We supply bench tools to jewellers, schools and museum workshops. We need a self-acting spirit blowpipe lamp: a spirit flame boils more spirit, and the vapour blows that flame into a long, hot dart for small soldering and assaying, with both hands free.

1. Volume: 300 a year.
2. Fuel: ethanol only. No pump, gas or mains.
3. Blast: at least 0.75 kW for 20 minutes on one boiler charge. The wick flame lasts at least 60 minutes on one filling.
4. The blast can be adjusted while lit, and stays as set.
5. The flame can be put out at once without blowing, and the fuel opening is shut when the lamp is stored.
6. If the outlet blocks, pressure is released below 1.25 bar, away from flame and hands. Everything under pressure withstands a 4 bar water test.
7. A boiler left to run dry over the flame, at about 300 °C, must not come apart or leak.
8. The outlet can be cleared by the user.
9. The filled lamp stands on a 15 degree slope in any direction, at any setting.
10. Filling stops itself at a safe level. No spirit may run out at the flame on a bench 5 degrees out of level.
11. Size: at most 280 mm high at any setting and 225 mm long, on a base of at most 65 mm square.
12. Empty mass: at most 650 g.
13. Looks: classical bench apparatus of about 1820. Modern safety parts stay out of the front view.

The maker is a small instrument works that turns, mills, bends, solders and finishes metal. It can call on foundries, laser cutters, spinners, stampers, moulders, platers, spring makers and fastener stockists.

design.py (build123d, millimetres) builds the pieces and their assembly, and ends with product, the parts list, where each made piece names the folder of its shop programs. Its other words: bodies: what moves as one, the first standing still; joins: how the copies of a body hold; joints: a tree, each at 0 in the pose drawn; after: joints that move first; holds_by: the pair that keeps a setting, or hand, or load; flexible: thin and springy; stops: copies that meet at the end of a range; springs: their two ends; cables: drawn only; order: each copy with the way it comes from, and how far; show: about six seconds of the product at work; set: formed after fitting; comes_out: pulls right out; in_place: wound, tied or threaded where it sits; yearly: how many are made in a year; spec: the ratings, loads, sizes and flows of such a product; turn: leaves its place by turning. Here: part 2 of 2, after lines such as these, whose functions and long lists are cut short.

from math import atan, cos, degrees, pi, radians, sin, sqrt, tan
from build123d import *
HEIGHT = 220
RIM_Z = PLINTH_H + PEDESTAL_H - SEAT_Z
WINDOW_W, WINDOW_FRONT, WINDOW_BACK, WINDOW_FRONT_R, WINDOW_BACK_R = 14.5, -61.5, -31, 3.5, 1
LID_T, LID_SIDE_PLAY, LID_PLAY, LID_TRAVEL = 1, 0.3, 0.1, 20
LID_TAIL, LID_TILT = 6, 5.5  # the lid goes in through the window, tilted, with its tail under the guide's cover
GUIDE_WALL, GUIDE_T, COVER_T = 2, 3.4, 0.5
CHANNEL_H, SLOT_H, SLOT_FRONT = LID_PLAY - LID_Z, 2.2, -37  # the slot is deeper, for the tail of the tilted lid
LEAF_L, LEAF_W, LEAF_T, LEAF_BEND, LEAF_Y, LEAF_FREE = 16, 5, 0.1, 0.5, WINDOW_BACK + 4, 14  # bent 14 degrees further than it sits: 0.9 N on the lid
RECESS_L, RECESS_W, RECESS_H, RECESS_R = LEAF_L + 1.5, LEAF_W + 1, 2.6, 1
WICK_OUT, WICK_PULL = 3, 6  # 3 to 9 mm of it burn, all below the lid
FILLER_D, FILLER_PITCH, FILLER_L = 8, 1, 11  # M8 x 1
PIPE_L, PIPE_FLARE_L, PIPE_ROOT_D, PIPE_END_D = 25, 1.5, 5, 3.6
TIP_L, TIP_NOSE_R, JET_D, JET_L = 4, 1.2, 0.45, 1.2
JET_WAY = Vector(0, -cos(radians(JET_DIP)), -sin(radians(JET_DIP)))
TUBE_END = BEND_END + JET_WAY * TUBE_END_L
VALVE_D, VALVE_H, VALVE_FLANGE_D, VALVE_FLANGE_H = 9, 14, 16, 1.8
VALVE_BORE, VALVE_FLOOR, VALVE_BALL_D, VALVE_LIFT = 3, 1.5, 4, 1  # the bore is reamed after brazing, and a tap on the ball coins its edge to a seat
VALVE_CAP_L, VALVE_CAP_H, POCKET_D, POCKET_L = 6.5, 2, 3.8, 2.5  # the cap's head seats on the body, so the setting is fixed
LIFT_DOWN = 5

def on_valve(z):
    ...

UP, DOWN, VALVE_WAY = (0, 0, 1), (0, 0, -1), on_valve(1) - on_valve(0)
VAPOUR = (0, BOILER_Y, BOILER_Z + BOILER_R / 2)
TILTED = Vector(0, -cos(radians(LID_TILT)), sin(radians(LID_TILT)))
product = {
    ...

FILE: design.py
    "order": [
        {"group": "guide", "steps": [
            {"put": ["Lid guide-1"]},
            {"put": ["Well floor-1"], "from": DOWN, "travel": 15},
            {"put": ["Guide cover-1"], "from": UP, "travel": 15}]},
        {"group": "neck", "steps": [{"put": ["Neck ring-1"]}, {"put": ["Filler tube-1"], "from": DOWN, "travel": 15}]},
        {"group": "deck", "steps": [
            {"put": ["Deck-1"]},
            {"put": ["@guide"], "from": DOWN, "travel": 15},  # located by a plug through the window
            {"put": ["@neck"], "from": UP, "travel": 35}]},  # it seats only with its tube behind the guide
        {"group": "urn", "steps": [
            {"put": ["Bowl-1"]},
            {"put": ["Serpent-1"], "from": [0, 1, 0], "travel": 30},
            {"put": ["@deck"], "from": UP, "travel": 25}]},
        {"group": "lid", "steps": [{"put": ["Lid-1"]}, {"put": ["Knob-1"], "from": UP, "travel": 10}]},
        {"group": "blowpipe", "steps": [
            {"put": ["Vapour tube-1"]},
            {"put": ["Collar-1"], "from": DOWN, "travel": 15},
            {"put": ["Jet pipe-1"], "from": JET_WAY, "travel": 15},
            {"put": ["Arm-1"], "from": [0, 1, 0], "travel": 15},
            {"put": ["Jet tip-1"], "from": JET_WAY, "travel": 10}]},
        {"group": "boiler", "steps": [
            {"put": ["Upper shell-1"]},
            {"put": ["Bush-1"], "from": DOWN, "travel": 45},
            {"put": ["Valve body-1"], "path": [VALVE_WAY * -(VALVE_H + 3), [0, 0, -30]]},
            {"put": ["Lower shell-1"], "from": DOWN, "travel": 15},
            {"put": ["Valve ball-1"], "from": VALVE_WAY, "travel": 20},
            {"put": ["Valve spring-1"], "from": VALVE_WAY, "travel": 20},
            {"put": ["Valve cap-1"], "from": VALVE_WAY, "travel": 15},
            {"put": ["Collar washer-1"], "from": UP, "travel": 10},
            {"put": ["@blowpipe"], "path": [[0, 0, FILLER_L + 0.5], [-80, 0, 0]]}]},  # the collar clamps the washer before the boiler is lifted
        {"put": ["@urn"]},
        {"put": ["Pedestal-1"], "from": DOWN, "travel": 20},
        {"put": ["Plinth-1"], "from": DOWN, "travel": 20},
        {"put": ["Washer-1"], "from": DOWN, "travel": 15},
        {"put": ["Spring washer-1"], "from": DOWN, "travel": 15},
        {"put": ["Bolt-1"], "from": DOWN, "travel": 55},
        {"put": ["Wick-1"], "in_place": "threaded"},  # after the last heat its tail is fed from the well through the slot, down to the urn's floor
        {"put": ["Lid spring-1"], "path": [[0, 0, RECESS_H - CHANNEL_H], [0, -LEAF_L, 0], [0, 0, 15]]},  # spring and lid go in cold, through the window
        {"put": ["@lid"], "turn": {"at": [0, WINDOW_BACK, RIM_Z - COVER_T], "axis": [-1, 0, 0], "angle": LID_TILT}, "path": [TILTED * (LID_TAIL + 2), [0, 0, 15]]},
        {"put": ["Filler cap-1"], "from": UP, "travel": 15},
        {"put": ["@boiler"], "from": UP, "travel": 70},
        {"put": ["Height screw-1"], "from": [1, 0, 0], "travel": 15},
    ],
    "show": [
        {"move": {"clamp": 180}, "seconds": 0.4},
        {"move": {"lift": 15}, "seconds": 0.9},
        {"move": {"lid": LID_TRAVEL}, "seconds": 0.9},
        {"move": {"wick": -WICK_PULL}, "seconds": 0.6},
        {"move": {"lift": -LIFT_DOWN}, "seconds": 1.1},
        {"move": {"clamp": 0}, "seconds": 0.4},
        {"move": {"relief": VALVE_LIFT}, "seconds": 0.3},
        {"move": {"relief": 0}, "seconds": 0.3},
        {"move": {"lid": 0}, "seconds": 0.9},  # shuts over the wick as it is set, and snuffs it
    ],
    "spec": {
        "size": [None, 200, HEIGHT], "grams": 650,
        "hot": {"Wick-1": 250},
        "loads": [{"in": "Upper shell-1", "bar": 4}, {"in": "Lower shell-1", "bar": 4}, {"in": "Vapour tube-1", "bar": 4}],
        "flows": [
            {"of": "alcohol vapour", "bar": 0.2, "in": VAPOUR, "out": TUBE_END + JET_WAY * (PIPE_L + TIP_L - JET_L / 2), "bore": JET_D},
            {"of": "alcohol vapour", "bar": 1, "in": VAPOUR, "out": on_valve(VALVE_H + VALVE_CAP_H - 0.5),
             "open": {"relief": VALVE_LIFT}, "shut": {"relief": 0}}],
    },
}
